**Background**

Our robotics group builds humanoid robots for handling work in assembly plants. Each needs a right hand: five fingers, eleven moving joints, about human size. It rides on the robot's arm, and between jobs it stands on a desk for display and bench work, so each hand comes with a stand. We need 50 a year and assemble them ourselves.

**Goals**

- Lift 1 kg, clean and dry, between thumb and index finger.
- Go from flat to fist in 1 s, empty.
- Keep the grip when the stop circuit cuts the power.
- Feel contact at each of the five fingertips.
- Push with four straight fingers at once, 10 N on each tip.
- A finger bumped from behind gives way and returns.
- Last one million full grasps.
- Parts and outside work under EUR 5,000 a hand.

**Constraints**

- The arm ends in a tool flange to ISO 9409-1-25-4-M4, with no bore for a cable.
- The arm's cable has a four-pin M8 plug with 24 V, 3 A at most, and an RS485 pair. The hand may draw 64 W at peak.
- The hand moves between arm and stand without being opened.
- Arm flange to fingertip: 240 mm at most. Palm width: 95 mm at most.
- Mass on the arm: 600 g at most.
- Stand: 150 mm across at most.
- Loads without damage: 17 N on the thumb's and index finger's pads; 68 N from a handle pressed against the palm's upper edge; a 50 N knock on the knuckles.
- Use is indoors, dry, up to 40 °C. No sealing is asked for.

---

## What the pinch and the supply ask for

Two pads share the 1 kg. With dry silicone at a friction of 0.8, each must press 9.81 / (2 × 0.8) = 6.1 N. That sets the drives. The 64 W limits how many there can be, and the power cut asks for drives that hold without current.

A 21 g linear servo of the usual class gives 70 N at 18 mm/s. Geared 1.5 times lower, it gives 105 N at 12 mm/s and locks itself up to 150 N. I estimate 6 to 7 N at the pads from that; 70 N would leave about 4 N, too little. The lead screw makes a brake unnecessary.

## Eleven joints from six servos

| Choice | Taken | Rejected | Why |
|---|---|---|---|
| Drives | six, outer joints coupled | one per joint | 11 × 0.8 A × 12 V / 0.9 = 117 W; six take 64 W |
| Place | in palm and thumb | forearm, with cables | the arm's flange has no bore |
| Outer joints | crossed four-bar | tendon | a bar pushes and pulls, and needs no tensioning |
| Thumb swing | rack and sector | crank | a crank turning 85° on 10 mm needs 7.4 mm radius, and its lever falls to 5.5 mm at the ends; the sector keeps 6.5 mm |
| Covers | printed | moulded | 50 a year don't repay moulds |

Four 12 mm servos stand side by side at the finger pitch of 18.3 mm, in a palm 84 mm wide. The thumb's bending servo sits in the thumb. The swing servo lies across the foot of the palm, 0.4 mm below the little finger's servo.

## A finger that pulls shut and folds when bumped

The servo pulls a rod on the palm side of the knuckle. A forked link joins it to a crank on the first bone. Full travel, 80°, takes 9.7 mm, so a finger closes in 9.7 / 12 = 0.81 s. The coupling bar turns the middle joint by 92° meanwhile.

The fingers' link is slotted. A spring opens the finger and holds the crank's pin in the slot's end; a bump from behind folds the finger by about 30° without forcing the servo. In a straight finger, the bone's heel rests on a stop, so a push on the pad bypasses the servo.

The link leans, and its side force would bend the ram. A shoe on the rod takes it to a greased rail. The thumb's link is rigid, because a pinch can push it end on, so the thumb's rod also hooks behind its rail.

The links are phosphor bronze on hardened 2 mm pins. Their fork lands bear 150 N / (2 × 1.05 × 2 mm²) = 36 MPa at peak. The main pivots run in composite bushes; no pin turns in aluminium.

## Torque at each driven axis

| Axis | Range | Least lever | Rated / peak |
|---|---|---|---|
| Finger knuckle, 4 off | 80° | 6.2 mm | 0.55 / 0.80 N m |
| Thumb bend | 45° | 6.2 mm | 0.57 / 0.82 N m |
| Thumb swing | 85° | 6.5 mm | 0.61 / 0.88 N m |

Fingers: 105 N × 6.2 mm × 0.9, less 30 N mm for the spring. A straight finger's pad presses only about 4 N: 553 N mm / (83 + 1.17 × 39 mm), where 1.17 is the coupling's ratio near straight. In the pinch the fingers are bent and the lever is shorter. The pinch passes about 3.5 mm from the swing axis, so 17 N loads the swing with only 60 N mm.

## A palm frame stiff enough to push with

Four straight fingers at 10 N put 40 N about 200 mm above the flange. A plain 3 mm plate, 54 mm wide beside its two middle windows, would give about 3 mm at the fingertips from that stretch alone: 40 N × 130 mm × 36 mm / (69,000 × 121) × 130 mm. So the frame gets a spine 5 mm wide and, with the plate, 13 mm deep, which ramps down toward the fingers. It is milled in one piece with its feet.

The front cover takes a handle's push. Ribs between the servos carry it through props to the frame, and one more rests on the swing bracket.

## Off the arm with four screws

Bolting the hand straight to the arm would hide the M4 heads under the palm. Instead a coupling ring is bolted to the arm or the stand. Each hand has one ring, which moves with it. The hand's flange slips over it. Four cone-point screws in the neck enter seats 0.1 mm lower, and so draw the hand down onto the ring's rim. The seats' spacing allows one position only.

## Materials and processes at 50 a year

| Pieces | Material | Process and what it asks |
|---|---|---|
| Finger bases, bones, bars, thumb post | aluminium 7075 | milled; channels open to one side |
| Palm frame, swing bracket | aluminium 6061 | milled |
| Wrist coupling; flange | 7075; 6061 | turned, then drilled |
| Links | phosphor bronze | milled, eyes reamed |
| Rods | stainless 303 | finger rods turned, thumb rod milled |
| Rack, sector | 42CrMo4 | turned, teeth cut |
| Sleeves, tips, thumb housing, stand | PA12 | powder printed |
| Palm covers | resin | printed; epoxied inserts |
| Pads, grommets | silicone | press moulded |
| Springs | spring steel | coiled |

Steel bones would weigh 2.8 times as much, against a 600 g limit. The cost aim decides for printed covers, one finger design used four times, and bought servos, pins and bushes.

## Leads through moving joints

An M8 inlet points out of the back of the collar. Four wires run to the board behind the frame, which makes 12 V for the servos. Servo leads pass the frame in two silicone grommets. Each fingertip has a force-sensing resistor under its pad. In a finger, its 0.7 mm lead passes close to the knuckle, follows a groove outside the bone and bows into the hollow tip; in the thumb it runs beside the bar.

## Building and servicing it

1. Build each digit on its base, with its servo.
2. Fit bushes, servo, rack and thumb to the swing bracket.
3. Screw frame to flange, then add swing unit, liner, front cover, fingers and board.
4. Plug in the leads, calibrate, and close the back shell with five M2 screws.

A finger is held by two M2 screws from behind. Its touch plug passes a 4.4 mm hole in the frame, so it comes off with its leads. Pads snap off.

## Check against the brief

- **Eleven joints:** met; two in each finger, three in the thumb.
- **1 kg pinch:** to be tested. Rated force suffices only from a friction of 0.8 upward. A slippery object needs the peak, an estimated 9 to 11 N, and a friction of 0.55.
- **Fist in 1 s:** to be tested. It takes 0.81 s at the servo's unloaded speed; starting and the spring's pull add to that.
- **Grip without power:** not shown yet. The screw should lock up to 150 N: enough for the rated 105 N, but without margin at peak. The supplier has to confirm a higher limit, or the peak must be set lower, which weakens the pinch on slippery objects.
- **Touch:** to be tested at the ends of the pads, where the five sensors lie. They respond from 0.2 N, but the silicone takes a share.
- **Four-finger push:** to be tested. I estimate 93 MPa and 0.9 mm in the frame at 48 N, a fifth more than the 40 N asked.
- **Bump from behind:** met for an open finger, by about 30°. The thumb's rigid link does not give. Unless the buyer exempts the thumb, that link needs a sprung section, preloaded above the pinch's push.
- **One million grasps:** to be tested. The spring loops have an estimated fatigue margin of only 1.16. The servo's screw travels 2 × 9.7 mm × 1,000,000 = 19 km, for which a stated life is missing.
- **17 N on pads:** to be tested. The digits are built for it, but the servos hold only the 9 to 11 N; beyond that a bent digit may yield. Its screw could see 150 N × 17 / 9 = 283 N; if it isn't rated for that, the drive needs an overload slip.
- **68 N on the palm's edge:** to be tested; estimated under 20 MPa.
- **50 N knock:** to be tested.
- **Arm flange, M8 plug, swap unopened:** met. Besides the four set screws and the plug, the ring has to be moved, with its four M4 screws.
- **Size:** met; 212 mm of 240 to the middle fingertip, palm 84 mm wide of 95.
- **Mass:** to be weighed. The budget is 430 g plus 90 g for the stand. A tally of the pieces gives about 585 g, stand included, so the hand stays under 600 g.
- **64 W:** to be measured. 6 × 0.8 A × 12 V / 0.9 = 64 W leaves no margin, even for the electronics, so the controller must cap the servos' total current.
- **40 °C:** to be tested. With all servos held at peak, the converter would reach an estimated 132 °C of its 150 °C in 45 °C air. The servos' own heat, up to 58 W, would warm that air further; the time at peak has to be worked out and limited.
- **Stand:** met, 126 mm of 150.
- **EUR 5,000:** not costed; needs quotes for parts and outside work before release.

The largest open point is the servo: 105 N from a 12 × 37 mm case must be confirmed with a supplier before release. The knuckles are open to dust, as the brief asks for no sealing.

design.py (build123d, millimetres) builds the pieces and their assembly, and ends with product, the parts list, where each made piece names the folder of its shop programs. Its other words: bodies: what moves as one, the first standing still; joins: how the copies of a body hold; joints: a tree, each at 0 in the pose drawn; holds_by: the pair that keeps a setting, or hand, or load; stops: copies that meet at the end of a range; loops: pins that close a linkage; couples: gears, screws, belts and cables; springs: their two ends; cables: drawn only; order: each copy with the way it comes from, and how far; show: about six seconds of the product at work; yearly: how many are made in a year; spec: the ratings, loads, sizes and flows of such a product; drives: what moves each axis; tools: tool points with their payload. Part 1 of 3:

FILE: design.py
"""Five-finger linkage hand for a humanoid robot, right side, on its display stand: 11 axes, six linear servos."""

import math
from collections import namedtuple
from functools import cache

from build123d import *


# ---- Fits and pins
SIDE_PLAY = 0.1  # each side, in forks
PIVOT_D, PIN_D, M6_OVER = 3, 2, 0.005  # hardened m6 dowels, at the middle of their tolerance: they run dry in bushes, and greased in the bronze links
PIVOT_SEAT, PIN_SEAT = 2.99, 1.995  # reamed, half a percent tight: a pin is pressed flush into the near cheek only, with retaining compound
PIVOT_RUN_D, PIN_RUN_D = 3.02, 2.02  # the far cheek, through which it slips in, and the eyes of the links
BUSH_D, EYE_BUSH_D, BUSH_L, BUSH_PLAY = 4.5, 3.5, 3, 0.03
LEAD_IN, EYE_LEAD, BORE_LEAD = 0.3, 0.2, 0.5
M2_CLEAR, M3_CLEAR, M2_CSK_D, M2_CBORE_D = 2.4, 3.4, 4.5, 4.2

# ---- Stand and wrist. Heights of the hand count from the flange face.
STAND_D = 126
STAND_H, STAND_WALL, STAND_TOP = 40, 2.5, 3
NECK_D, NECK_H, COLLAR_D, COLLAR_TOP, CONE_D, WRIST_H = 45, 7, 50, 11, 39, 17
PILOT_D, WEB_Z, WEB_T, WELL_D, WEB_HOLE = 38, 7, 3, 34.2, 10
NECK_LIFT = 0.2  # the web seats on the coupling's rim, so the neck stays this far off what the coupling is bolted to
BOLT_CIRCLE, TOOL_PILOT, TOOL_DOWEL_D, M4_CLEAR, M4_INSERT = 25, (16, 1.5), 4, 4.5, (5, 6)  # the arm's tool flange, ISO 9409-1-25-4-M4
COUPLING_D, COUPLING_PILOT, COUPLING_H, COUPLING_FLOOR, COUPLING_WELL, COUPLING_BORE = PILOT_D - 0.04, TOOL_PILOT[0] - 0.02, WEB_Z, 2.5, 32.4, 13
SET_ANGLES, SET_Z, SET_D, SET_L, SET_POINT, SET_PILOT, SET_DRAW = (0, 45, 135, 180), 3.7, 4, 5, 1, 1.5, 0.1  # each seat lies SET_DRAW under its screw, which so draws the hand down
INLET_Y, INLET_Z, INLET_SEAT_D = 21, 11.8, 15  # supply and bus come in at the back of the collar; the seat takes a box spanner
INLET_D, INLET_PITCH, INLET_L, INLET_THREAD, INLET_DRILL = 8, 0.5, 4.5, 5.4, 6.4
WEB_TOP = WEB_Z + WEB_T

# ---- Digits. Points are (y, z) from the knuckle of a straight digit: y toward the back of the hand, z toward the tip.
FINGER_PITCH = 18.3
KNUCKLE_Y = 0.5
FINGERS = {
    "index": (1.5 * FINGER_PITCH, 122, 0),
    "middle": (0.5 * FINGER_PITCH, 123, 57),
    "ring": (-0.5 * FINGER_PITCH, 122, 69),
    "little": (-1.5 * FINGER_PITCH, 103, 69),
}
BARREL_R, EYE_R, BAR_EYE_R, BUSHED_EYE_R = 3.1, 2, 1.9, 2.6
# joint: the middle joint. tip_eye (from that joint), base_eye: the ends of the coupling bar. anchor: the spring's pin, with the bone's radius there.
# web_to: where the floor of the bone's channel ends; lane: its width. screw: the shell's. tang: the round end of the tip bone, and its radius. stop: how the bone's heel is turned.
# From the base eye: hook, the spring's other pin; bar, the circles of the bar's outline between its eyes, back and front; trough, its floor (y, from z, to z) and its end.
# The spring: coil, its outside; tension, the newtons that are wound into it.
Linkage = namedtuple("Linkage", "travel joint tip_eye base_eye anchor web_to lane screw tang stop hook bar trough coil wire coils tension")
FINGER = Linkage(travel=80, joint=(4.6, 44), tip_eye=(-4.5, 3), base_eye=(4.5, 4), anchor=(4.4, 35.3, 2.1), web_to=23, lane=6.6, screw=(-3.8, 15), tang=(-3.5, 19, 3), stop=40,
                 hook=(-0.9, 7), bar=((0.1, 40, -3.45), (-3.8, 13, 2), (-4.8, 3.5, -3.3)), trough=(-4.7, 13.5, 26, 39), coil=5, wire=0.65, coils=24, tension=2)
THUMB = Linkage(travel=45, joint=(2.3, 28.4), tip_eye=(-6, 4.5), base_eye=(5.4, 4.8), anchor=(1.4, 22.8, 3), web_to=14.4, lane=2.7, screw=(-4.6, 12.6), tang=(-3.4, 13.1, 2.1), stop=95,
                hook=(-3.3, 5.2), bar=((-2.9, 21.5, -3.5), (-12.9, 17, -5), (-5.5, 8.5, 2)), trough=(-6.4, 8.5, 18, 23.5), coil=4, wire=0.45, coils=16, tension=0.8)
CRANK = (-4.4, 6)  # a finger's travel takes 9.7 of the servo's stroke
HEEL_L, HEEL_R, STOP_FROM = 5.6, 1.2, 2.8  # the heel meets its stop when the digit is straight
BLADE_T, HUB_W, BONE_W, BARREL_W, EARS_W = BUSH_L, 8, 12, 10, 14
WEB_Y, WEB_FROM = -5.3, 11  # floor of a bone's channel
LEDGE_X, LEDGE_OVER = -2.5, 1.6  # ledges in the channel take the threads of the shells' screws
# A finger's touch lead leaves the channel by a slot and runs up the outside of the cheek, under the sleeve, clear of spring and bar; from there it bows into the hollow tip
GUIDE_FROM, GUIDE_TO, GUIDE_W, GUIDE_DEEP, GUIDE_SLOT = (-3.7, 13), (0, 43), 1, 0.5, (3, 3.5)
LINK_L, LINK_T, FORK_W, FORK_ROOT = 11, 5, 2.5, 8.1
SLOT_W, SLOT_L = 2.1, 4  # a finger that is pushed from behind folds against its spring, by about 30 degrees
ROD_Y, ROD_D, ROD_L, ROD_BAR, TONGUE_T, TONGUE_L = -7.5, 4, 13, 6.5, 2.3, 2.6
SQUARE_W, SQUARE_FRONT, SQUARE_L, SQUARE_CHAMFER = 5.4, -2.2, 8.6, 0.5  # the thumb's rod
SHOE_Y, SHOE_FOOT, RAIL_TOP, RAIL_PLAY = 3, -1.2, -2.8, 0.03  # the link always leans toward the back, where the rod's shoe slides on a greased rail
RAIL_T, HOOK_T, HOOK_TO, HOOK_ROOM, HOOK_ROOM_TOP = 2, 1.6, 0.2, 2, -6.8  # the thumb's link also pushes, so its rod hooks round the rail from the far side
RAIL_Y = ROD_Y + SHOE_Y + RAIL_PLAY
HOOK_ROOM_Y = RAIL_Y + RAIL_T + HOOK_ROOM / 2
LOOP_D, SPRING_PLAY = 2.2, 0.2  # a spring's end loops are wound down to fit the pins, which lowers their stress

# ---- Linear servo, 10 mm stroke, held by its threaded nose and clocked by the flat on it
CASE_D, CASE_L = 12, 37
NOSE_D, NOSE_PITCH, NOSE_L, NOSE_FLAT, NOSE_HOLE, NOSE_KEY, LUG_T = 8, 0.75, 5.3, 3.5, 8.2, 3.55, 3
NUT_AF, NUT_T = 10, 2
STROKE, RAM_L, RAM_IN = 10, 14, 4.2  # RAM_IN: its end below the nose when home
STUD_D, STUD_PITCH, STUD_L, STUD_THREAD, STUD_DRILL = 2.5, 0.45, 3, 3.8, 4.6  # on the ram's end
SWIVEL_AF, SWIVEL_L = 3.5, 2.5  # the stud swivels in the ram, and is turned by these flats
LEAD_AT = 4.9  # the lead leaves the tail this far off centre
FINGER_LUG, THUMB_LUG = -28.6, -24  # underside of the lug

# ---- Finger base and thumb post
BASE_FRONT, BASE_BACK, BASE_SHOULDER, BASE_SHELF, BASE_RAIL_FOOT = 3.7, 7.5, -7.6, 1.5, -15.8
STOP_FRONT, STOP_FOOT, BASE_STEP = -2, -9.2, (1.2, -18)
BASE_SCREWS, BASE_DOWEL, BASE_WIRE, BASE_WIRE_HOLE = (-8.5, -19.5), -14, (3.6, -11.3), 3.1  # the plug at the tip's end of a touch lead passes it
M2_THREAD, M2_DRILL, DOWEL_DEPTH = 4.4, 5.4, 2.6  # blind holes
POST_FRONT, POST_BACK, POST_CHAMFER = 1, 7.5, 0.8
ARM_TOP, ARM_BOTTOM, LUG_END, POST_RAIL_FOOT, POST_STOP = -61.6, -67, -13, -16.4, (2, 6)  # POST_STOP: thickness and reach
SPRING_SCOOP = (-0.1, 6.2)  # the post's head is hollowed for the spring's loop
HOUSING_SCREWS = ((4.3, -19.5), (3.8, -62))

# ---- Thumb: it swings about z, and its post leans outward
SWING_AT = (24, -11)
SWING_POSE, SWING_RANGE = 42, (3, 88)  # from the plane of the palm
THUMB_KNUCKLE, THUMB_LEAN, THUMB_POSE = (51.1, 74), 31, 25
MODULE, TEETH, GEAR_W, GEAR_FLAT, GEAR_Z, BACKLASH = 0.5, 26, 4, 4.5, 31, 0.04
SHAFT_D, SHAFT_L, SHAFT_SEAT, SHAFT_SLIP = 4, 20, 3.99, 4.02  # a dowel, pressed into both cheeks of the yoke; it slips through the sector
SWING_BUSH_D, SWING_BUSH_L, SWING_FLANGE = 5.5, 4, (9, 0.75)  # the flanges face the yoke and take its thrust
YOKE_H, END_PLAY, ARM_R = 12, 0.1, 5.8
RACK_D, RACK_L, RACK_SHANK, RACK_GAPS, RACK_AXIS = 6, 15, 5, 10, 2  # RACK_AXIS: behind its pitch line
SWING_LUG_X, GUIDE_FRONT, BRACKET_WEB, BRACKET_END = 5.2, -3.7, 4.5, 27
BRACKET_SCREWS, BRACKET_DOWEL = ((13.2, 24), (13.2, 38), (23, 38), (21, 24)), (13.2, 31)
PITCH_R, RACK_R = MODULE * TEETH / 2, RACK_D / 2 - 0.02
RACK_Y = SWING_AT[1] + PITCH_R + RACK_AXIS
BRACKET_GAP, BRACKET_H = YOKE_H + END_PLAY + 2 * SWING_FLANGE[1], YOKE_H + END_PLAY + 2 * SWING_BUSH_L

# ---- Palm frame; outline points are (x, z, corner radius)
FRAME_Y, FRAME_T = KNUCKLE_Y + BASE_BACK, 3
FRAME_BACK = FRAME_Y + FRAME_T
LEG_X, LEG_W, LEG_FRONT, LEG_TOP, LEG_THREAD, LEG_DRILL, ARCH_TOP = 10, 6, -2, 20.6, 6.5, 8, 16.5
FOOT_TOP, FOOT_SCREW_Y = 18, 7.75  # each leg stands on a foot that reaches right across the wrist, with two screws and a dowel
FRAME_OUTLINE = [
    (LEG_X - LEG_W / 2, WEB_TOP, 0), (LEG_X + LEG_W / 2, WEB_TOP, 0), (LEG_X + LEG_W / 2, 19, 2.1), (24, 19, 4), (32, 28, 8), (37.5, 46, 20),
    (38.8, 62, 20), (38.8, 93, 5), (37.3, 98, 5), (37.3, 108.4, 3), (34, 108.4, 0), (34, 125.5, 2), (21.6, 125.5, 0), (21.6, 122.8, 2.1),
    (15.8, 122.8, 3.5), (15.8, 128, 1.5), (2.5, 128, 1.5), (2.5, 122.8, 2.6), (-3, 122.8, 2.6), (-3, 126, 0.5), (-15.5, 126, 2),
    (-15.5, 106, 2.8), (-21.5, 106, 2.8), (-21.5, 109.5, 0.5), (-34, 109.5, 4), (-38.8, 93, 10), (-38.8, 62, 20), (-37.5, 46, 20), (-32, 28, 8),
    (-24, 19, 4), (-LEG_X - LEG_W / 2, 19, 2.1), (-LEG_X - LEG_W / 2, WEB_TOP, 0), (-LEG_X + LEG_W / 2, WEB_TOP, 0),
    (-LEG_X + LEG_W / 2, ARCH_TOP, 3.2), (LEG_X - LEG_W / 2, ARCH_TOP, 3.2),
]
FENCE_X, FENCE_W, FENCE_H, FENCE_FOOT = BONE_W / 2 + 0.05, 3, 1.2, -27
FENCE_TOPS = {"index": -13.6, "middle": -5.6, "ring": -13.6, "little": -13.6}
SPINE_W, RAMP_FROM = 5, 60  # both legs run into a spine as deep as they are, which ramps down into the ring finger's fence
SPINE_X, SPINE_END = FINGERS["ring"][0] + FENCE_X, FINGERS["ring"][1] + FENCE_TOPS["ring"]
SPINE = [
    (-LEG_X - LEG_W / 2, WEB_TOP, 0), (LEG_X + LEG_W / 2, WEB_TOP, 0), (LEG_X + LEG_W / 2, LEG_TOP, 1), (SPINE_X + SPINE_W, LEG_TOP, 4), (SPINE_X + SPINE_W, 90, 10),
    (SPINE_X + FENCE_W, 97, 10), (SPINE_X + FENCE_W, SPINE_END, 2.6), (SPINE_X, SPINE_END, 0), (SPINE_X, 41, 6.5), (-LEG_X - LEG_W / 2, 33, 6),
]
SADDLE_R, SADDLE_Y = 8, -4  # the spine's hollow behind the swing servo
LEAD_WINDOWS, LEAD_WINDOW_Z, LEAD_WINDOW = (-13.7, 13.7), 44.5, (20, 5)  # the servos' plugs pass through them
PLUG_HOLE = 4.4  # and a touch lead's plug through this, so that a finger comes off with its leads
GROMMET_HOLES, GROMMET_RIM, GROMMET_BEAD, GROMMET_LIP = (-6.6, -2.2, 2.2, 6.6), 0.8, 0.4, 0.8
FRAME_WINDOWS = ((-10.5, 70, 12, 36), (10.5, 70, 12, 36), (-27.5, 60, 8, 18), (27.5, 74, 8, 24), (-23, 33, 11, 9))  # x, z, width, height
COVER_SCREWS = ((-36.6, 64), (36.6, 64), (-36.6, 88), (36.6, 88), (-19, 21.8))

# ---- Main board, behind the frame; its own x runs toward the little finger
BOARD_W, BOARD_H, BOARD_T, BOARD_Z, SPACER_L = 48, 46, 1, 77, 2
BOARD_HOLES = ((-20.5, -12), (20.5, -12), (-20.5, 19.5), (20.5, 19.5))
SERVO_PITCH, TOUCH_PITCH = 7.85, 8
SERVO_SOCKETS = {name: ((k - 2.5) * SERVO_PITCH, -BOARD_H / 2, 0) for k, name in enumerate(("thumb", "index", "middle", "ring", "little", "swing"))}
TOUCH_SOCKETS = {**{name: ((k - 1.5) * TOUCH_PITCH, BOARD_H / 2, 180) for k, name in enumerate(FINGERS)}, "thumb": (-BOARD_W / 2, -3, -90)}
HOST_SOCKET = (BOARD_W / 2, 3, 90)
SERVO_BODY, TOUCH_BODY, HOST_BODY, TIP_BODY = (6, 4.25, 2.9), (4, 4.25, 2.9), (9.75, 6.1, 2), (3, 4.3, 2.1)  # JST SH 4 and 2 ways, Molex Pico-Lock 4 ways, 1.27 strip
SOCKET_BACK, PLUG_OUT = 0.6, 2.4
HOST_WIRE_D, SERVO_LEAD_D, TOUCH_LEAD_D = 1, 1.3, 0.7  # PTFE wires: four single AWG 24; twisted 4 x AWG 30; twisted 2 x AWG 36, finely stranded, of 0.35 each
HOST_PITCH = 1.5

# ---- Skins; rows are (z, half width, palm side y, back y, widest at y, fullness on the palm side, on the back)
PALM_WALL, SEAM_Y, SEAM_GAP = 1.4, 2, 0.2
BOSS_D, INSERT_D, INSERT_L, BOND_LINE = 5.8, 3, 3, 0.1
PALM_ROWS = [
    (17.1, 25.5, -18.8, 18.8, 0, 2.3, 2.6), (18.2, 28.8, -19.6, 19.8, 0, 2.4, 2.8), (21.6, 33.4, -20.3, 20.7, 0, 2.6, 3.2),
    (26.8, 36.5, -20.5, 21.2, 0, 2.8, 3.6), (32, 38.3, -20.5, 21.4, 0, 3, 3.8), (42, 40.3, -20.4, 21.5, 0, 3.1, 4),
    (53, 41.4, -20.3, 21.5, 0, 3.2, 4), (63, 41.9, -20.2, 21.5, 0, 3.2, 4), (78, 42.2, -19.9, 21.5, 0, 3.3, 4), (94, 41.9, -19.2, 21.4, 0, 3.4, 4),
    (107, 41.1, -18.4, 20.6, 0, 3.4, 4), (116, 40.1, -17.8, 19, 0, 3.4, 4), (131, 38, -16.8, 15.6, 0, 3.4, 4.4),
]
PALM_FLOOR_ROWS = [(18.5, 25, -17.6, 17.6, 0, 2.3, 2.6), (19.4, 28, -18.2, 18.4, 0, 2.4, 2.8), (22.4, 32.2, -18.9, 19.3, 0, 2.6, 3.2)]
THENAR = (33, -14, 53, 11, 1.8)  # the swell over the thumb's opening: x, y, z, spread, height
COVER_TOP = [(-46, 116), (-39.5, 103), (-35, 96.6), (-21, 96.1), (-9, 96.3), (11, 97.8), (27, 100.3), (34, 103), (38, 107.5), (44, 120)]
THUMB_OPENING = [(46, 55.5), (38, 56.8), (32.3, 55.5), (26.6, 50), (21.5, 41.8), (17.6, 30.7), (13.2, 22.1), (7.3, 17.6), (2, 16)]
BEAD_T, BEAD_W, BEAD_R = 3, 4.5, 0.8  # the cover's wall along its top rim and the thumb's opening
RIB_T, RIB_BACK, PROP_D = 1.6, -12.5, 3.6
# Ribs stand between the servos, on props that rest on the frame or its spine; one more rests on the swing bracket. (x, from z, to z, back y) and (x, z)
COVER_RIBS = ((-FINGER_PITCH, 22, 93.5, RIB_BACK), (0, 21, 95, RIB_BACK), (FINGER_PITCH, 43, 96, RIB_BACK), (SWING_LUG_X + LUG_T / 2, 23, 50, RACK_Y - CASE_D / 2))
COVER_PROPS = (*((x, 91.5) for x in (-FINGER_PITCH, 0, FINGER_PITCH)), (-FINGER_PITCH, 55), (0, 55), (FINGER_PITCH, 58.5))
FITTING_SHIFT = 2.2  # a finger passes this far in front of its dowel
LINER_T, LINER_SCREW, LINER_PEG = 1.2, (29, 52.5), (34.5, 49)
LINER_PLAN = [(10.5, -15.5), (15.5, -11.8), (23, -10.6), (31, -9.2), (36.5, -4), (38.2, 1.6)]  # the black wall inside the thumb's opening, (x, y)
LINER_FRONT = [(10, 19.5, 0), (16.4, 19.5, 0), (16.4, 42, 0), (19.5, 42, 0), (19.5, 49.5, 3), (28.5, 49.5, 3), (28.5, 42, 0), (40, 42, 0), (40, 56, 0), (20.5, 56, 0), (10, 30, 0)]
SHELL_TOP = [(-43, 102), (-38.2, 114), (-31, 121.5), (-22.7, 125.2), (-2.4, 128.4), (18, 129.1), (33, 126.4), (38, 122), (43, 108)]
SHELL_RAKE = [(0, 107), (7, 116), (11, 124), (12, 133)]  # (y, z)

SLEEVE_HALF, ROOM_PLAY, ROOM_R = 8.1, 0.3, 0.9
SLEEVE_ROWS = [(2, 7.9, -8, 8.3, 0, 5.5, 6), (15, SLEEVE_HALF, -8.2, 8.3, 0, 5, 5.5), (30, SLEEVE_HALF, -8.1, 8.2, 0, 5, 5.5), (42, 8, -8, 8.1, 0, 5.5, 6)]
SLEEVE_SIDE = [(-1.8, 3.4, 0.8), (2, 3.4, 0.8), (3, 7, 2), (9, 10, 0), (9, 39.4, 0), (1.9, 40.3, 1), (-9, 28.9, 0), (-9, 11, 0), (-2.9, 7.6, 3)]
SLEEVE_ROOM = (CRANK[0] - EYE_R, 7)  # from y, to y: what the finger grips presses the sleeve onto the bone
SLEEVE_ARCHES = ((30.2, 45, 5), (10.2, 0, 3.5))  # at each end of its palm side: crown, open end and corner radius
SPRING_ROOM = (4.55, 2.8)  # a groove in its back wall: y and radius

TIP_FOOT = BARREL_R + ROOM_PLAY
FINGER_TIP_ROWS = [
    (2, 7.8, -11.4, 3.7, -3.8, 4, 4), (15, 7.75, -11.4, 3.7, -3.8, 3.8, 4), (23, 7.5, -11.6, 3.7, -3.9, 3.2, 3.7), (32.7, 6.9, -12.3, 1.3, -4.9, 2.7, 3.1),
    (39.5, 5.9, -11.7, -0.8, -5.7, 2.5, 2.7), (43, 4.1, -10.2, -2.3, -5.9, 2.3, 2.4), (44.3, 2.5, -8.6, -3.6, -5.9, 2.1, 2.1), (44.9, 0.8, -6.6, -5.3, -5.95, 2, 2),
]
BACK_CROWN, NAIL_CROWN, CREASE, NAIL_SLOPE, NAIL_SUNK = 30, 30, (3.4, 22.5), 17.5, 0.2
FINGER_TIP_SIDE = [(6, TIP_FOOT, 0), (6, 48, 0), (-15, 48, 0), (-15, 14.9, 0), (-3.2, TIP_FOOT, 1)]
FINGER_TIP_ROOM = (13, -10.3, 2, 12.5, (4.6, -5.6, 15.2))  # width, from y, to y, height, mouth of the sensor's socket
FINGER_SEAT = (-5.1, 39.4, -1.5, -15.4, 5.6)  # the pad's seam over the middle of the sensor (y, z), its tilt, the pad's lower end, and how that falls toward the front
THUMB_TIP_ROWS = [
    (2, 8, -10.6, 4.3, -3, 3.4, 3.4), (10, 7.9, -12, 1.9, -4.4, 3.1, 3.2), (20, 7.2, -13.7, -1.4, -6.2, 2.6, 2.9), (26, 6.2, -13.2, -3.2, -7, 2.4, 2.6),
    (30.3, 4.7, -11.5, -4.5, -7.5, 2.3, 2.4), (32.4, 2.9, -9.8, -5.8, -7.7, 2.1, 2.1), (33.2, 0.9, -8.4, -7.1, -7.75, 2, 2),
]
THUMB_TIP_SIDE = [(6, TIP_FOOT, 0), (6, 36, 0), (-17, 36, 0), (-17, 15, 0), (-7, 5.6, 6), (-1, TIP_FOOT, 6)]
THUMB_TIP_ROOM = (10.4, -9.8, 1.2, 8.2, (4.5, -4.4, 9.8))
THUMB_SEAT = (-6.3, 27.2, -2, -13.6, 1.5)
SEAM_DEEP = 0.5  # of the shadow gaps round the pads and the thumb's cover
PAD_GAP, GROOVE_W, GROOVE_DEEP, GROOVE_FAN = 0.3, 0.4, 0.35, 0.9
GROOVES = (-5.6, -4.1, -2.3, 0, 2.3, 4.1, 5.6)
# The pad is a cap on a core of the tip: its lip snaps into the core's neck. The core's end slopes, so that the sensor faces a fingertip pinch
CORE_H, CORE_R, CORE_HALF, CORE_FOOT, CORE_NECK, CORE_LIP, CORE_DRAFT = 3.3, 4.4, 4.8, -11.6, 1.2, 0.5, 10
FACET_Y, FACET_TILT, PUCK_D, PUCK_H = -1.55, 23, 4.5, 0.3  # only the pad's puck touches the sensor's head
SENSOR_D, SENSOR_T, TAIL_W, TAIL_END, TAB, TAB_PITCH = 7.6, 0.3, 6.3, -9.2, (0.8, 1.4), 2.54  # FSR 400 Short, its tabs cut short
JOINT_POCKET, WIRE_HOLE = (6, 5.2, 2.7), 1.9  # room for the solder joints, and the way from them to the socket
SLEEVE_SCREW_X, TIP_SCREW_X, HOUSING_SEAT = 7.9, 6.6, 5.2  # where the heads of the screws lie

THUMB_SLEEVE_ROWS = [
    (-8, SLEEVE_HALF, -10.5, 11.4, -2.6, 3.4, 4), (2.5, SLEEVE_HALF, -10.5, 11.3, -2.6, 3.4, 4), (7.5, SLEEVE_HALF, -10.5, 10.3, -2.6, 3.4, 4),
    (13, SLEEVE_HALF, -10.4, 7, -2.6, 3.4, 5.4), (16, SLEEVE_HALF, -10.3, 6, -2.6, 3.4, 6.5), (27, 8, -10.1, 5.9, -2.6, 3.4, 7),
]
THUMB_SLEEVE_SIDE = [(-12, 2.2, 0), (-3, -4.5, 8), (13, -6.3, 0), (13, 24.6, 0), (-1.5, 25.1, 6), (-12, 17.3, 0)]
THUMB_SLEEVE_ROOM, BARREL_ROOM = (-8.2, 4.6), 4.8
BOLSTER_TOP, BOLSTER_SCREW = 17, (2.6, -8.6, 12.6)  # the sleeve's palm wall is thickened to bear on the bone, and is screwed to it; where that screw's head lies
THUMB_COVER_SEAM = (3.2, 14.3, 4.5)  # y, top, corner radius
LAP_W, LAP_T, LAP_TOP, LINK_ROOM = 1.3, 0.8, 9.5, 7.8  # the cover's edge laps over the sleeve's
KNUCKLE_ROOM = [(2, -9, 0), (9.6, -9, 0), (9.6, 4, 4), (5.1, 14.2, 0), (2, 14.2, 0)]
EYE_ROOM = [(2, -9, 0), (10.1, -9, 0), (10.1, 5.8, 5), (4.5, 10.5, 0), (2, 10.5, 0)]
HEEL_ROOM = [(2, -9, 0), (8.2, -9, 0), (8.2, 2.5, 3), (2, 4, 0)]
HOUSING_HALF, HOUSING_RIM = 9.5, 0.8
HOUSING_ROWS = [
    (-70.6, 7.6, -2, 8.8, 3, 3, 3), (-69.8, 8.8, -5.6, 9.7, 2, 3, 3), (-68, 9.3, -9.6, 9.9, 0.2, 3, 3), (-65, HOUSING_HALF, -12.8, 10, -1.4, 3.2, 3),
    (-59, HOUSING_HALF, -14.8, 10, -2.4, 3.4, 3), (-40, HOUSING_HALF, -14.9, 10, -2.4, 3.4, 2.9), (-10, HOUSING_HALF, -14.9, 10, -2.4, 3.4, 2.7),
]
HOUSING_SIDE = [(-17, -73, 0), (12, -73, 0), (12, -13.2, 0), (-3, -13.2, 12), (-9, -17.5, 12), (-17, -26.5, 0)]
HOUSING_ROOM = (12.6, -13.8, 8.4)  # width, from y, to y
INLAY_AT, INLAY_L, INLAY_W, INLAY_DEEP, INLAY_T = (-2.5, -41.7), 35.5, 7.4, 2, 0.5

BOTTOM = (Align.CENTER, Align.CENTER, Align.MIN)
TOP = (Align.CENTER, Align.CENTER, Align.MAX)


# ================================================================ Linkages

def turned(point, angle):
    """A (y, z) point turned toward the palm."""
    c, s = math.cos(math.radians(angle)), math.sin(math.radians(angle))
    return point[0] * c - point[1] * s, point[0] * s + point[1] * c


def plus(a, b, times=1):
    return a[0] + times * b[0], a[1] + times * b[1]


def lean(a, b):
    """The angle toward the palm of the line from a to b."""
    return math.degrees(math.atan2(a[0] - b[0], b[1] - a[1]))


def at(point, angle=0, x=0):
    return Pos(x, *point) * Rot(angle, 0, 0)


def bar_reach(kind):
    """From the base eye to the tip eye of a straight digit."""
    return plus(plus(kind.joint, kind.tip_eye), kind.base_eye, -1)


def spring_free(kind):
    """Over the close-wound coils and both loops."""
    return kind.coils * kind.wire + 2 * (LOOP_D + 2 * kind.wire)


def tip_bend(kind, bend):
    """The crossed four-bar: how far the tip bends when the knuckle does."""
    eye = turned(kind.base_eye, -bend)
    span, arm = math.dist(eye, kind.joint), math.hypot(*kind.tip_eye)
    corner = math.degrees(math.acos((span**2 + arm**2 - math.hypot(*bar_reach(kind)) ** 2) / (2 * span * arm)))
    return (lean(kind.joint, eye) - corner - lean((0, 0), kind.tip_eye) + 180) % 360 - 180


def rod_eye(bend):
    crank = turned(CRANK, bend)
    return ROD_Y, crank[1] - math.sqrt(LINK_L**2 - (crank[0] - ROD_Y) ** 2)


class Digit:
    """Where each link of a finger or the thumb stands at a given bend."""

    def __init__(self, kind, base, bend, lug):
        self.kind, self.base, self.bend = kind, base, bend
        self.first = base * Rot(bend, 0, 0)
        self.tip = self.first * at(kind.joint, tip_bend(kind, bend))
        slant = lean(kind.base_eye, turned(plus(kind.joint, turned(kind.tip_eye, tip_bend(kind, bend))), bend)) - lean((0, 0), bar_reach(kind))
        self.bar = base * at(kind.base_eye, slant)
        self.bar_pins = [self.bar * at(point) for point in ((0, 0), kind.hook, bar_reach(kind))]
        self.link = base * at(turned(CRANK, bend), lean(rod_eye(bend), turned(CRANK, bend)))
        self.rod = base * at(rod_eye(bend))
        self.case = base * at((ROD_Y, lug))
        hook, pin = plus(kind.base_eye, turned(kind.hook, slant)), turned(kind.anchor, bend)
        self.spring = base * at(hook, lean(hook, pin)) * Pos(0, 0, -PIN_D / 2 - kind.wire) * Rot(0, 0, 90)  # its loops bear on the far sides of the pins
        self.spring_length = math.dist(hook, pin) + PIN_D + 2 * kind.wire
        self.anchor = self.first * at(kind.anchor[:2])


HAND = Pos(0, 0, STAND_H)
SWING = HAND * Pos(*SWING_AT) * Rot(0, 0, -90 - SWING_POSE)
POST = at(THUMB_KNUCKLE, -THUMB_LEAN)
YOKE = POST.inverse() * Pos(0, 0, GEAR_Z)  # the middle of the swing axis, as the post sees it
DIGITS = {name: Digit(FINGER, HAND * Pos(x, KNUCKLE_Y, z), bend, FINGER_LUG) for name, (x, z, bend) in FINGERS.items()}
DIGITS["thumb"] = Digit(THUMB, SWING * POST, THUMB_POSE, THUMB_LUG)

SWING_LUG = Pos(SWING_LUG_X, RACK_Y, GEAR_Z) * Rot(0, 90, 0) * Rot(0, 0, -90)
SWING_CASE = HAND * SWING_LUG
RACK_X = SWING_LUG_X + NOSE_L - RAM_IN + RACK_SHANK + 0.2 + PITCH_R * math.radians(SWING_POSE - SWING_RANGE[0])  # its shoulder
RACK = HAND * Pos(RACK_X, RACK_Y, GEAR_Z)
RACK_PITCH = math.pi * MODULE
FIRST_GAP = (SWING_AT[0] + PITCH_R * math.radians(SWING_POSE + 90) - RACK_X - 1) % RACK_PITCH + 1  # puts a gap under a tooth of the sector
BOARD = HAND * Location(Plane((0, FRAME_BACK + SPACER_L, BOARD_Z), x_dir=(-1, 0, 0), z_dir=(0, 1, 0)))


# ================================================================ Sketches and features that many pieces share

def belt(*circles):
    """The face inside a line that runs anticlockwise round circles (u, v, r); r < 0 is a hollow, r = 0 a corner."""
    spans = []
    for (u0, v0, r0), (u1, v1, r1) in zip(circles, circles[1:] + circles[:1]):
        a = math.atan2(v1 - v0, u1 - u0) + math.asin((r0 - r1) / math.hypot(u1 - u0, v1 - v0))
        out = Vector(math.sin(a), -math.cos(a))
        spans.append((Vector(u0, v0) + out * r0, Vector(u1, v1) + out * r1))
    edges = []
    for (start, end), (onward, _) in zip(spans, spans[1:] + spans[:1]):
        edges.append(Edge.make_line(start, end))
        if (onward - end).length > 1e-6:
            edges.append(Edge.make_tangent_arc(end, (end - start).normalized(), onward))
    return Face(Wire(edges))


def rounded(corners):
    """The face inside anticlockwise corners (u, v, radius)."""
    circles = []
    for before, (u, v, r), after in zip(corners[-1:] + corners[:-1], corners, corners[1:] + corners[:1]):
        here = Vector(u, v)
        back, on = (Vector(*before[:2]) - here).normalized(), (Vector(*after[:2]) - here).normalized()
        centre = here + (back + on) * (r / abs(back.cross(on).Z))
        circles.append((centre.X, centre.Y, math.copysign(r, on.cross(back).Z)))
    return belt(*circles)


def curved(curve, *corners):
    """The face between a smooth curve and straight lines through corners."""
    ends = [curve[-1], *corners, curve[0]]
    return Face(Wire([Edge.make_spline([Vector(p) for p in curve]), *(Edge.make_line(a, b) for a, b in zip(ends, ends[1:]))]))


def across(face, width, mode=Mode.ADD, x=0):
    """Extrudes a side view (y, z) along x, evenly about x."""
    extrude(Plane.YZ.offset(x - width / 2) * face, amount=width, dir=(1, 0, 0), mode=mode)


def deep(face, y0, y1, mode=Mode.ADD):
    """Extrudes a front view (x, z) from y0 to y1."""
    extrude(Plane.XZ.offset(-y0) * face, amount=y1 - y0, dir=(0, 1, 0), mode=mode)


def turning(*points):
    """A solid of revolution about z from (radius, z) points."""
    return Solid.revolve(Face(Wire.make_polygon([(r, 0, z) for r, z in points])), 360, Axis.Z)


def bore(place, d, length, lead=LEAD_IN, both=True):
    """A through hole along z of a place, evenly about it, with a lead-in at its lower end or at both."""
    r, h = d / 2, length / 2
    upper = [(r, h - lead), (r + lead, h)] if both else [(r, h)]
    add(place * turning((0, -h), (r + lead, -h), (r, lead - h), *upper, (0, h)), mode=Mode.SUBTRACT)


def cross_bore(point, d, width, lead=LEAD_IN):
    bore(at(point) * Rot(0, 90, 0), d, width, lead)


def pin_bore(point, seat, slip, width, lead=LEAD_IN):
    """For a pin through a fork: tight in the near cheek, a slip fit in the far one."""
    cross_bore(point, seat, width, lead)
    add(side_screw_place(point, 0) * Solid.make_cylinder(slip / 2, width), mode=Mode.SUBTRACT)


def nose_hole(place):
    """Through a lug whose underside lies at the place; its flat clocks the servo."""
    with BuildSketch(mode=Mode.PRIVATE) as hole:
        Circle(NOSE_HOLE / 2)
        with Locations((0, NOSE_KEY)):
            Rectangle(NOSE_HOLE, 1, align=(Align.CENTER, Align.MIN), mode=Mode.SUBTRACT)
    extrude(place * hole.face(), amount=LUG_T, mode=Mode.SUBTRACT)
    add(place * turning((0, 0), (NOSE_HOLE / 2 + LEAD_IN, 0), (0, NOSE_HOLE / 2 + LEAD_IN)) & place * Solid.make_cylinder(NOSE_HOLE, LUG_T), mode=Mode.SUBTRACT)


def blind(place, d, depth, drill_d=None, drill_depth=None):
    """A hole into -z of a place that ends in the drill's point; a thread stands at its major diameter over its tap drill."""
    r, end = (drill_d or d) / 2, drill_depth or depth
    thread = [(d / 2, -depth), (r, -depth)] if drill_d else []
    add(place * turning((0, 0), (d / 2, 0), *thread, (r, -end), (0, -end - 0.36 * r)), mode=Mode.SUBTRACT)


def lead_in(place, d, lead=LEAD_IN):
    """At the mouth of a hole that goes into -z of a place."""
    add(place * turning((0, 0), (d / 2 + lead, 0), (d / 2, -lead), (0, -lead)), mode=Mode.SUBTRACT)


def dowel_hole(place):
    blind(place, PIN_RUN_D, DOWEL_DEPTH, 1.8, DOWEL_DEPTH + 0.6)
    lead_in(place, PIN_RUN_D, EYE_LEAD)


def along_y(x, y, z):
    """A place whose z points to the back of the hand."""
    return Pos(x, y, z) * Rot(-90, 0, 0)


def peg(x, z, d, y0, y1, mode=Mode.ADD):
    add(along_y(x, y0, z) * Solid.make_cylinder(d / 2, y1 - y0), mode=mode)


def side_screw_place(point, x):
    return at(point, x=-x) * Rot(0, -90, 0)


def countersink(place, depth):
    """For an M2 countersunk screw whose head lies at the place."""
    r, rim = M2_CLEAR / 2, M2_CSK_D / 2
    add(place * turning((0, 2), (rim, 2), (rim, 0), (r, r - rim), (r, -depth), (0, -depth)), mode=Mode.SUBTRACT)


def evenly(rows, count):
    """Rows at even steps, on curves through the given ones that never overshoot them."""
    steps = [math.hypot(b[0] - a[0], max(abs(v - u) for u, v in zip(a[1:4], b[1:4]))) for a, b in zip(rows, rows[1:])]
    rates = [[(v - u) / h for u, v in zip(a, b)] for a, b, h in zip(rows, rows[1:], steps)]
    slopes = [rates[0], *([2 * p * q / (p + q) if p * q > 0 else 0 for p, q in zip(a, b)] for a, b in zip(rates, rates[1:])), rates[-1]]
    for i in range(count):
        s, k = i * sum(steps) / (count - 1), 0
        while k < len(steps) - 1 and s > steps[k]:
            s, k = s - steps[k], k + 1
        t, h = s / steps[k], steps[k]
        yield [(1 + 2 * t) * (1 - t) ** 2 * a + t * (1 - t) ** 2 * h * p + t * t * (3 - 2 * t) * b + t * t * (t - 1) * h * q
               for a, b, p, q in zip(rows[k], rows[k + 1], slopes[k], slopes[k + 1])]


def skin(rows, count=16, swell=None, around=32):
    """A smooth solid lofted along z through rows of superellipses."""
    sections = []
    for z, half, y0, y1, mid, front, back in evenly(rows, count):
        points = []
        for k in range(around):
            angle = math.pi / 2 + (k - 1) * math.tau / around
            c, s = math.cos(angle), math.sin(angle)
            n, depth = (back, y1 - mid) if s > 0 else (front, mid - y0)
            r = (abs(c) ** n + abs(s) ** n) ** (-1 / n)
            point = Vector(half * r * c, mid + depth * r * s, z)
            if swell:
                point += Vector(c, s) * swell[4] * math.exp(-((point - Vector(swell[:3])).length / swell[3]) ** 2)
            points.append(point)
        sections.append(Wire([Edge.make_spline(points, periodic=True, parameters=list(range(around + 1)))]))
    return Solid.make_loft(sections)


def inset(rows, wall):
    return [(z, half - wall, y0 + wall, y1 - wall, *rest) for z, half, y0, y1, *rest in rows]


# ================================================================ Wrist and palm

BOLTS = [turned((BOLT_CIRCLE / 2, 0), 90 * k) for k in range(4)]
TOOL_DOWEL = turned((BOLT_CIRCLE / 2, 0), 45)
SET_SCREWS = [Rot(0, 0, angle) * Pos(NECK_D / 2, 0, SET_Z) * Rot(0, 90, 0) for angle in SET_ANGLES]
SET_SEATS = [Rot(0, 0, angle) * Pos(COUPLING_D / 2, 0, SET_Z - SET_DRAW) * Rot(0, 90, 0) for angle in SET_ANGLES]
SET_SEAT_D = 2 * (SET_L - (NECK_D - COUPLING_D) / 2 + SET_POINT / 2 + SET_DRAW)
INLET = along_y(0, INLET_Y, INLET_Z)
FOOT_SCREWS = [(side * LEG_X, end * FOOT_SCREW_Y) for side in (-1, 1) for end in (-1, 1)]
FOOT_DOWELS = [(side * LEG_X, 0) for side in (-1, 1)]
BASE_SCREW_SPOTS = [(x, z + dz) for x, z, _ in FINGERS.values() for dz in BASE_SCREWS]
DOWEL_SPOTS = [*((x, z + BASE_DOWEL) for x, z, _ in FINGERS.values()), BRACKET_DOWEL]
FRAME_SCREW_SPOTS = [*BASE_SCREW_SPOTS, *BRACKET_SCREWS, LINER_SCREW]
FRAME_HOLES = [*FRAME_SCREW_SPOTS, *COVER_SCREWS, LINER_PEG]
WIRE_SPOTS = [plus((x, z), BASE_WIRE) for x, z, _ in FINGERS.values()]
BOARD_SPOTS = [(-u, BOARD_Z + v) for u, v in BOARD_HOLES]
COVER_SEAT = FRAME_BACK + 2.5  # where the heads of the cover screws bear


def make_stand():
    """Its top is shaped like the arm's tool flange."""
    pilot, (insert, depth) = TOOL_PILOT[0] + 0.3, M4_INSERT
    with BuildPart() as stand:
        Cylinder(STAND_D / 2, STAND_H, align=BOTTOM)
        fillet(stand.edges().sort_by(Axis.Z)[-1], 1.2)
        Cylinder(STAND_D / 2 - STAND_WALL, STAND_H - STAND_TOP, align=BOTTOM, mode=Mode.SUBTRACT)
        with Locations((0, 0, STAND_H - STAND_TOP)):  # ribs and bosses under the top
            with PolarLocations((STAND_D - STAND_WALL + BOLT_CIRCLE) / 4, 4):
                Box((STAND_D - STAND_WALL - BOLT_CIRCLE) / 2, STAND_WALL, 10, align=TOP)
            with Locations(*BOLTS):
                Cylinder(insert, 10, align=TOP)
        Cylinder(pilot / 2, 3 * STAND_H, mode=Mode.SUBTRACT)
        with Locations((0, 0, STAND_H)):
            with Locations(*BOLTS):
                Cylinder(insert / 2, depth + 1.5, align=TOP, mode=Mode.SUBTRACT)
            with Locations(TOOL_DOWEL):
                Cone(TOOL_DOWEL_D / 2 - 0.15, TOOL_DOWEL_D / 2 - 0.3, COUPLING_FLOOR, align=BOTTOM)
    return stand.part


def make_wrist_coupling():
    """Is bolted to an ISO 9409-1-25-4-M4 tool flange from the hand's side; its rim is the hand's seat"""
    r, well, hole, pilot, low, c = COUPLING_D / 2, COUPLING_WELL / 2, COUPLING_BORE / 2, COUPLING_PILOT / 2, -TOOL_PILOT[1], BORE_LEAD
    with BuildPart() as coupling:
        add(turning((hole, low), (pilot - LEAD_IN, low), (pilot, low + LEAD_IN), (pilot, 0), (r, 0), (r, COUPLING_H - c), (r - c, COUPLING_H), (well, COUPLING_H),
                    (well, COUPLING_FLOOR), (hole, COUPLING_FLOOR)))
        for spots, d in ((BOLTS, M4_CLEAR), ([TOOL_DOWEL], TOOL_DOWEL_D)):
            with Locations(*spots):
                Cylinder(d / 2, COUPLING_FLOOR, align=BOTTOM, mode=Mode.SUBTRACT)
        lead_in(Pos(*TOOL_DOWEL) * Rot(180, 0, 0), TOOL_DOWEL_D)
        with Locations(*SET_SEATS):
            CounterSinkHole(SET_PILOT / 2, SET_SEAT_D / 2, SET_L, 90)
    return coupling.part


def make_wrist_flange():
    """Slips over the coupling; four cone-point screws in its neck clock it and draw its web down on the coupling's rim."""
    c, hole, foot = BORE_LEAD, WEB_HOLE / 2, NECK_LIFT
    with BuildPart() as flange:
        with BuildSketch(Plane.XZ):
            with BuildLine():
                Polyline((PILOT_D / 2 + c, foot), (NECK_D / 2 - LEAD_IN, foot), (NECK_D / 2, foot + LEAD_IN), (NECK_D / 2, NECK_H), (COLLAR_D / 2 - LEAD_IN, NECK_H),
                         (COLLAR_D / 2, NECK_H + LEAD_IN), (COLLAR_D / 2, COLLAR_TOP), (CONE_D / 2, WRIST_H), (WELL_D / 2 + c, WRIST_H), (WELL_D / 2, WRIST_H - c),
                         (WELL_D / 2, WEB_TOP), (hole, WEB_TOP), (hole, WEB_Z), (PILOT_D / 2, WEB_Z), (PILOT_D / 2, foot + c), close=True)
            make_face()
        revolve(axis=Axis.Z)
        with Locations(*SET_SCREWS):
            Cylinder(SET_D / 2, SET_L, align=TOP, mode=Mode.SUBTRACT)
        peg(0, INLET_Z, INLET_SEAT_D, INLET_Y, COLLAR_D, Mode.SUBTRACT)
        blind(INLET, INLET_D, INLET_THREAD, INLET_D - INLET_PITCH, INLET_DRILL)
        with Locations(*[(*spot, WEB_Z) for spot in FOOT_SCREWS]):
            Cylinder(M3_CLEAR / 2, WEB_T, align=BOTTOM, mode=Mode.SUBTRACT)
        for spot in FOOT_DOWELS:
            bore(Pos(*spot, WEB_Z + WEB_T / 2) * Rot(180, 0, 0), PIN_SEAT, WEB_T, EYE_LEAD, both=False)
    return flange.part


def spine_side():
    return Face(Wire.make_polygon([(LEG_FRONT, WEB_TOP), (FRAME_Y, WEB_TOP), (FRAME_Y, SPINE_END), (FRAME_Y - FENCE_H, SPINE_END), (LEG_FRONT, RAMP_FROM)]))


def make_palm_frame():
    with BuildPart() as frame:
        deep(rounded(SPINE), LEG_FRONT, FRAME_Y)
        across(spine_side(), 4 * LEG_X, Mode.INTERSECT)
        with Locations(at((SADDLE_Y, GEAR_Z))):
            Cylinder(SADDLE_R, 4 * LEG_X, rotation=(0, 90, 0), mode=Mode.SUBTRACT)
        deep(rounded(FRAME_OUTLINE), FRAME_Y, FRAME_BACK)
        deep(rounded(FRAME_OUTLINE), LEG_FRONT, FRAME_BACK, Mode.INTERSECT)
        with Locations(*[(*spot, WEB_TOP) for spot in FOOT_DOWELS]):
            Box(LEG_W, 2 * FRAME_BACK, FOOT_TOP - WEB_TOP, align=BOTTOM)
        for name, (x, z, _) in FINGERS.items():  # a fence beside each finger base
            left, top = x + FENCE_X, z + FENCE_TOPS[name]
            deep(rounded([(left, z + FENCE_FOOT, 0), (left + FENCE_W, z + FENCE_FOOT, 1), (left + FENCE_W, top, 2.6), (left, top, 0)]), FRAME_Y - FENCE_H, FRAME_Y)
        with BuildSketch(Plane.XZ.offset(-FRAME_Y)):
            for x, z, w, h in FRAME_WINDOWS:
                with Locations((x, z)):
                    RectangleRounded(w, h, 3.5)
            with Locations(*[(x, LEAD_WINDOW_Z) for x in LEAD_WINDOWS]):
                SlotOverall(*LEAD_WINDOW)
            for spots, d in ((FRAME_HOLES, M2_CLEAR), (DOWEL_SPOTS, PIN_SEAT), (WIRE_SPOTS, PLUG_HOLE), (BOARD_SPOTS, 2)):
                with Locations(*spots):
                    Circle(d / 2)
        extrude(amount=-FRAME_T, mode=Mode.SUBTRACT)
        for x, z in DOWEL_SPOTS:
            lead_in(along_y(x, FRAME_Y, z) * Rot(180, 0, 0), PIN_SEAT, EYE_LEAD)
        for spot in FOOT_SCREWS:
            blind(Pos(*spot, WEB_TOP) * Rot(180, 0, 0), 3, LEG_THREAD, 2.5, LEG_DRILL)
        for spot in FOOT_DOWELS:
            dowel_hole(Pos(*spot, WEB_TOP) * Rot(180, 0, 0))
    return frame.part

def make_lead_grommet():
    """Snaps into a window of the frame and grips the leads; its rim lies on z = 0."""
    window = lambda grow: [size + 2 * grow for size in LEAD_WINDOW]
    with BuildPart() as grommet:
        with BuildSketch():
            SlotOverall(*window(GROMMET_RIM))
        extrude(amount=GROMMET_LIP)
        with BuildSketch():
            SlotOverall(*LEAD_WINDOW)
        extrude(amount=-FRAME_T)
        with BuildSketch(Plane.XY.offset(-FRAME_T)):
            SlotOverall(*window(GROMMET_BEAD))
        extrude(amount=-GROMMET_LIP, taper=30)
        with Locations(*[(x, 0) for x in GROMMET_HOLES]):  # each is slit to the edge with a knife to take its lead
            Cylinder(SERVO_LEAD_D / 2, 4 * FRAME_T, mode=Mode.SUBTRACT)
    return grommet.part


@cache
def palm_skin():
    return skin(PALM_ROWS, 36, THENAR, 40)


@cache
def palm_wall():
    room = inset(PALM_ROWS[3:], PALM_WALL)
    with BuildPart() as wall:
        add(palm_skin())
        add(skin([*PALM_FLOOR_ROWS, *room[:-1], (room[-1][0] + 0.5, *room[-1][1:])], 36, THENAR, 40), mode=Mode.SUBTRACT)
        Cylinder(WELL_D / 2 + 0.7, 2 * PALM_FLOOR_ROWS[0][0] + 0.2, mode=Mode.SUBTRACT)
    return wall.part


@cache
def palm_core():
    """What grows out of the palm's wall ends in the middle of it."""
    return skin(inset([(PALM_ROWS[0][0] + 0.5, *PALM_ROWS[0][1:]), *PALM_ROWS[1:]], PALM_WALL / 2), 24, THENAR)


def cover_bosses(y0, y1, d):
    with BuildPart() as bosses:
        for x, z in COVER_SCREWS:
            peg(x, z, d, y0, y1)
        add(palm_core(), mode=Mode.INTERSECT)
    return bosses.part


def cover_ribs():
    """Carry what the fingers press into the palm through to the frame."""
    with BuildPart() as ribs:
        deep(curved(COVER_TOP, (50, 20), (-50, 20)), -25, RIB_BACK)
        field = curved([(x, z - BEAD_W) for x, z in COVER_TOP], (50, 10), (-50, 10)) - curved([(x - BEAD_W / 2, z + BEAD_W / 2) for x, z in THUMB_OPENING], (0, 0), (60, 0))
        deep(field, -30, 0, Mode.SUBTRACT)
        add(skin(inset(PALM_ROWS[1:], BEAD_T), 20, THENAR), mode=Mode.SUBTRACT)
        for x, z0, z1, back in COVER_RIBS:
            across(rounded([(-25, z0, 0), (back, z0, 2), (back, z1, 2), (-25, z1, 0)]), RIB_T, x=x)
        for x, z in COVER_PROPS:
            peg(x, z, PROP_D, -25, FRAME_Y)
        across(spine_side(), PROP_D + 1, Mode.SUBTRACT)
        with Locations(*[(x, KNUCKLE_Y + ROD_Y - FITTING_SHIFT, z + FINGER_LUG - CASE_L) for x, z, _ in FINGERS.values()]):
            Cylinder(CASE_D / 2 + 0.2, 70, align=BOTTOM, mode=Mode.SUBTRACT)
        add(palm_core(), mode=Mode.INTERSECT)
    return ribs.part


def make_front_cover():
    with BuildPart() as cover:
        add(palm_wall())
        deep(curved(COVER_TOP, (50, 10), (-50, 10)), -30, SEAM_Y - SEAM_GAP, Mode.INTERSECT)
        add(cover_ribs())
        deep(curved(THUMB_OPENING, (46, 16)), -30, 10, Mode.SUBTRACT)
        rims = cover.faces().sort_by(SortBy.AREA)[-1].edges().filter_by(lambda edge: edge.bounding_box().size.Y > BEAD_T and edge.bounding_box().size.Z > BEAD_T)
        fillet(rims, BEAD_R)
        add(cover_bosses(-25, FRAME_Y, BOSS_D))
        for x, z in COVER_SCREWS:
            peg(x, z, INSERT_D + 2 * BOND_LINE, FRAME_Y - INSERT_L, FRAME_Y, Mode.SUBTRACT)
            peg(x, z, M2_CLEAR, FRAME_Y - 2 * INSERT_L, FRAME_Y, Mode.SUBTRACT)
    return cover.part


def make_palm_liner():
    """Screens the swing drive; the thumb's leads pass its arch."""
    behind = curved(LINER_PLAN, (LINER_PLAN[-1][0], 15), (LINER_PLAN[0][0], 15))
    with BuildPart() as liner:
        extrude(behind, amount=60, dir=(0, 0, 1))
        extrude(Pos(-LINER_T / 2, LINER_T) * behind, amount=60, dir=(0, 0, 1), mode=Mode.SUBTRACT)
        deep(rounded(LINER_FRONT), -20, LINER_PLAN[-1][1], Mode.INTERSECT)
        with BuildPart():
            peg(*LINER_SCREW, BOSS_D, -15, FRAME_Y)
            peg(*LINER_PEG, M2_CLEAR - 0.2, -15, FRAME_BACK)
            extrude(Pos(0, LINER_T / 2) * behind, amount=60, dir=(0, 0, 1), mode=Mode.INTERSECT)
        peg(*LINER_SCREW, INSERT_D, FRAME_Y - INSERT_L - 1, FRAME_Y, Mode.SUBTRACT)
    return liner.part


def make_back_shell():
    with BuildPart() as shell:
        add(palm_wall())
        deep(curved(SHELL_TOP, (50, 10), (-50, 10)), SEAM_Y, 30, Mode.INTERSECT)
        across(curved(SHELL_RAKE, (0, 133)), 100, Mode.SUBTRACT)
        add(cover_bosses(FRAME_BACK, 25, BOSS_D + 0.6))
        for x, z in COVER_SCREWS:
            peg(x, z, M2_CLEAR, FRAME_BACK, COVER_SEAT, Mode.SUBTRACT)
            peg(x, z, M2_CBORE_D, COVER_SEAT, 25, Mode.SUBTRACT)
    return shell.part


def make_main_board():
    with BuildPart() as board:
        with BuildSketch():
            Rectangle(BOARD_W, BOARD_H)
            with Locations(*BOARD_HOLES):
                Circle(1.1, mode=Mode.SUBTRACT)
        extrude(amount=BOARD_T)
    return board.part


# ================================================================ Skeleton of a digit

def stop_face(kind, along, behind=0):
    """A point on the face that the bone's heel meets, or in the metal behind it."""
    return turned((-BARREL_R - behind, -along), kind.stop)


def make_finger_base():
    """A plate with the servo's lug, the rail for the rod's shoe, the knuckle's hub and, on each flank of that, a stop for the bone's heel."""
    top, r, (step_y, step_z) = FINGER_LUG + LUG_T, 2.5, BASE_STEP
    nose, face = stop_face(FINGER, STOP_FROM), stop_face(FINGER, STOP_FROM + 1)
    root = plus(nose, plus(face, nose, -1), (BASE_SHOULDER - nose[1]) / (face[1] - nose[1]))
    with BuildPart() as base:
        across(belt((BASE_BACK, FINGER_LUG, 0), (BASE_BACK - 3, BASE_SHELF, 3), (*FINGER.base_eye, BUSHED_EYE_R), (0, 0, BARREL_R), *rail(BASE_RAIL_FOOT),
                    (step_y - r, BASE_RAIL_FOOT - r, -r), (step_y - r, top + r, -r), (ROD_Y, top, 0), (ROD_Y, FINGER_LUG, 0)), BONE_W)
        with Locations((0, ROD_Y, FINGER_LUG)):
            Cylinder(BONE_W / 2, LUG_T, align=BOTTOM)
        cheeks = rounded([(*root, 2.1), (10, BASE_SHOULDER, 0), (10, 10, 0), (-8, 10, 0), (-8, nose[1] - 4, 0), (*nose, 0.6)])
        flanks = belt((-8, step_z, 0), (BASE_FRONT - 2.1, step_z + 2.1, 2.1), (BASE_FRONT - 2.1, STOP_FOOT - 2.1, 2.1), (STOP_FRONT + 1.5, STOP_FOOT + 1.5, -1.5),
                      (0, 0, -BARREL_R), (-BARREL_R, 3, 0), (-8, 3, 0))
        for side in (-1, 1):
            across(cheeks, BONE_W, Mode.SUBTRACT, side * (HUB_W + BONE_W) / 2)
            across(flanks, BONE_W, Mode.SUBTRACT, side * (BLADE_T + BONE_W) / 2)
        knuckle_cuts(FINGER.base_eye)
        nose_hole(Pos(0, ROD_Y, FINGER_LUG))
        for z in BASE_SCREWS:
            blind(along_y(0, BASE_BACK, z), 2, M2_THREAD, 1.6, M2_DRILL)
        dowel_hole(along_y(0, BASE_BACK, BASE_DOWEL))
        peg(*BASE_WIRE, BASE_WIRE_HOLE, BASE_FRONT - 2, BASE_BACK, Mode.SUBTRACT)
    return base.part


def rail(foot):
    """The corners of the rail's side view."""
    return (RAIL_Y + 1, RAIL_TOP, 1), (RAIL_Y + LEAD_IN, foot + LEAD_IN, LEAD_IN)


def knuckle_cuts(eye):
    """The head of a finger base or thumb post: a hub for the bushes, and behind it a blade with the bushed eye for the coupling bar."""
    relief = belt((4.5, BASE_SHELF + 2.5, 2.5), (12, BASE_SHELF, 0), (12, 10, 0), (-4, 10, 0), (-4, 0, 0), (0, 0, -BARREL_R))
    for side in (-1, 1):
        across(relief, BONE_W, Mode.SUBTRACT, side * (BLADE_T + BONE_W) / 2)
    cross_bore((0, 0), BUSH_D, HUB_W)
    cross_bore(eye, EYE_BUSH_D, BLADE_T, EYE_LEAD)


def first_bone(kind):
    """A channel, open to the back, with a pair of ears at each end and a heel on each cheek."""
    joint, web_to = kind.joint, kind.web_to
    fork, wide = HUB_W / 2 + SIDE_PLAY, BARREL_W / 2 + SIDE_PLAY
    step = joint[1] - BARREL_R - 0.2
    with BuildPart() as bone:
        across(belt((0, 0, BARREL_R), (*stop_face(kind, HEEL_L, -HEEL_R), HEEL_R), (7, 4.5, -4.2), kind.anchor, (kind.anchor[0] + kind.anchor[2] + 3, joint[1] - 4.9, -3), (*joint, BARREL_R),
                    (CRANK[0] - EYE_R + 3, web_to, 3), (*CRANK, EYE_R)), BONE_W)
        with Locations(at(joint) * Rot(0, 90, 0)):
            Cylinder(BARREL_R, EARS_W)
        with BuildSketch(Plane.XZ.offset(-kind.screw[0] - LEDGE_OVER)):
            Rectangle(2 * fork, 120)
        extrude(amount=-20, mode=Mode.SUBTRACT)
        with BuildSketch(Plane.XZ.offset(-WEB_Y)):
            with Locations((LEDGE_X, 0)):
                Rectangle(kind.lane, 120, align=(Align.MIN, Align.CENTER))
            with Locations((0, step + 7)):
                RectangleRounded(2 * wide, 20, 3)
        extrude(amount=-20, mode=Mode.SUBTRACT)
        with BuildSketch(Plane.XZ):
            with Locations((0, WEB_FROM - 15)):
                RectangleRounded(2 * fork, 30, 3)
            with Locations((0, web_to + 15)):
                RectangleRounded(2 * fork, 30, 3)
        extrude(amount=10, mode=Mode.SUBTRACT)
        for point, width in (((0, 0), BONE_W), (joint, EARS_W)):
            pin_bore(point, PIVOT_SEAT, PIVOT_RUN_D, width)
        for point in (CRANK, kind.anchor[:2]):
            pin_bore(point, PIN_SEAT, PIN_RUN_D, BONE_W, EYE_LEAD)
        add(side_screw_place(kind.screw, -LEDGE_X) * Solid.make_cylinder(1, BONE_W), mode=Mode.SUBTRACT)
    return bone.part


def on_guide(z):
    """(y, z) on the middle of the touch lead's groove."""
    return plus(GUIDE_FROM, plus(GUIDE_TO, GUIDE_FROM, -1), (z - GUIDE_FROM[1]) / (GUIDE_TO[1] - GUIDE_FROM[1]))


def make_finger_bone():
    slot, long = GUIDE_SLOT
    with BuildPart() as bone:
        add(first_bone(FINGER))
        across(belt((*GUIDE_FROM, GUIDE_W / 2), (*GUIDE_TO, GUIDE_W / 2)), 2 * GUIDE_DEEP, Mode.SUBTRACT, BONE_W / 2)
        across(belt((*GUIDE_FROM, slot / 2), (*on_guide(GUIDE_FROM[1] + long), slot / 2)), BONE_W / 2, Mode.SUBTRACT, BONE_W / 2)
    return bone.part


def make_thumb_bone():
    with BuildPart() as bone:
        add(first_bone(THUMB))
        peg(BOLSTER_SCREW[0], BOLSTER_SCREW[2], 2, BOLSTER_SCREW[1], 0, Mode.SUBTRACT)
    return bone.part


def tip_bone(kind):
    """A barrel on a blade, whose tang carries the tip's shell."""
    y, z, r = kind.tang
    with BuildPart() as bone:
        across(belt((0, 0, BARREL_R), (y + r + 4, 7, -4), kind.tang, (*kind.tip_eye, BUSHED_EYE_R)), BLADE_T)
        Cylinder(BARREL_R, BARREL_W, rotation=(0, 90, 0))
        cross_bore((0, 0), BUSH_D, BARREL_W)
        cross_bore(kind.tip_eye, EYE_BUSH_D, BLADE_T, EYE_LEAD)
        with Locations(at((y, z))):
            Cylinder(1, BLADE_T, rotation=(0, 90, 0), mode=Mode.SUBTRACT)
    return bone.part


def make_finger_tip_bone():
    return tip_bone(FINGER)


def make_thumb_tip_bone():
    return tip_bone(THUMB)
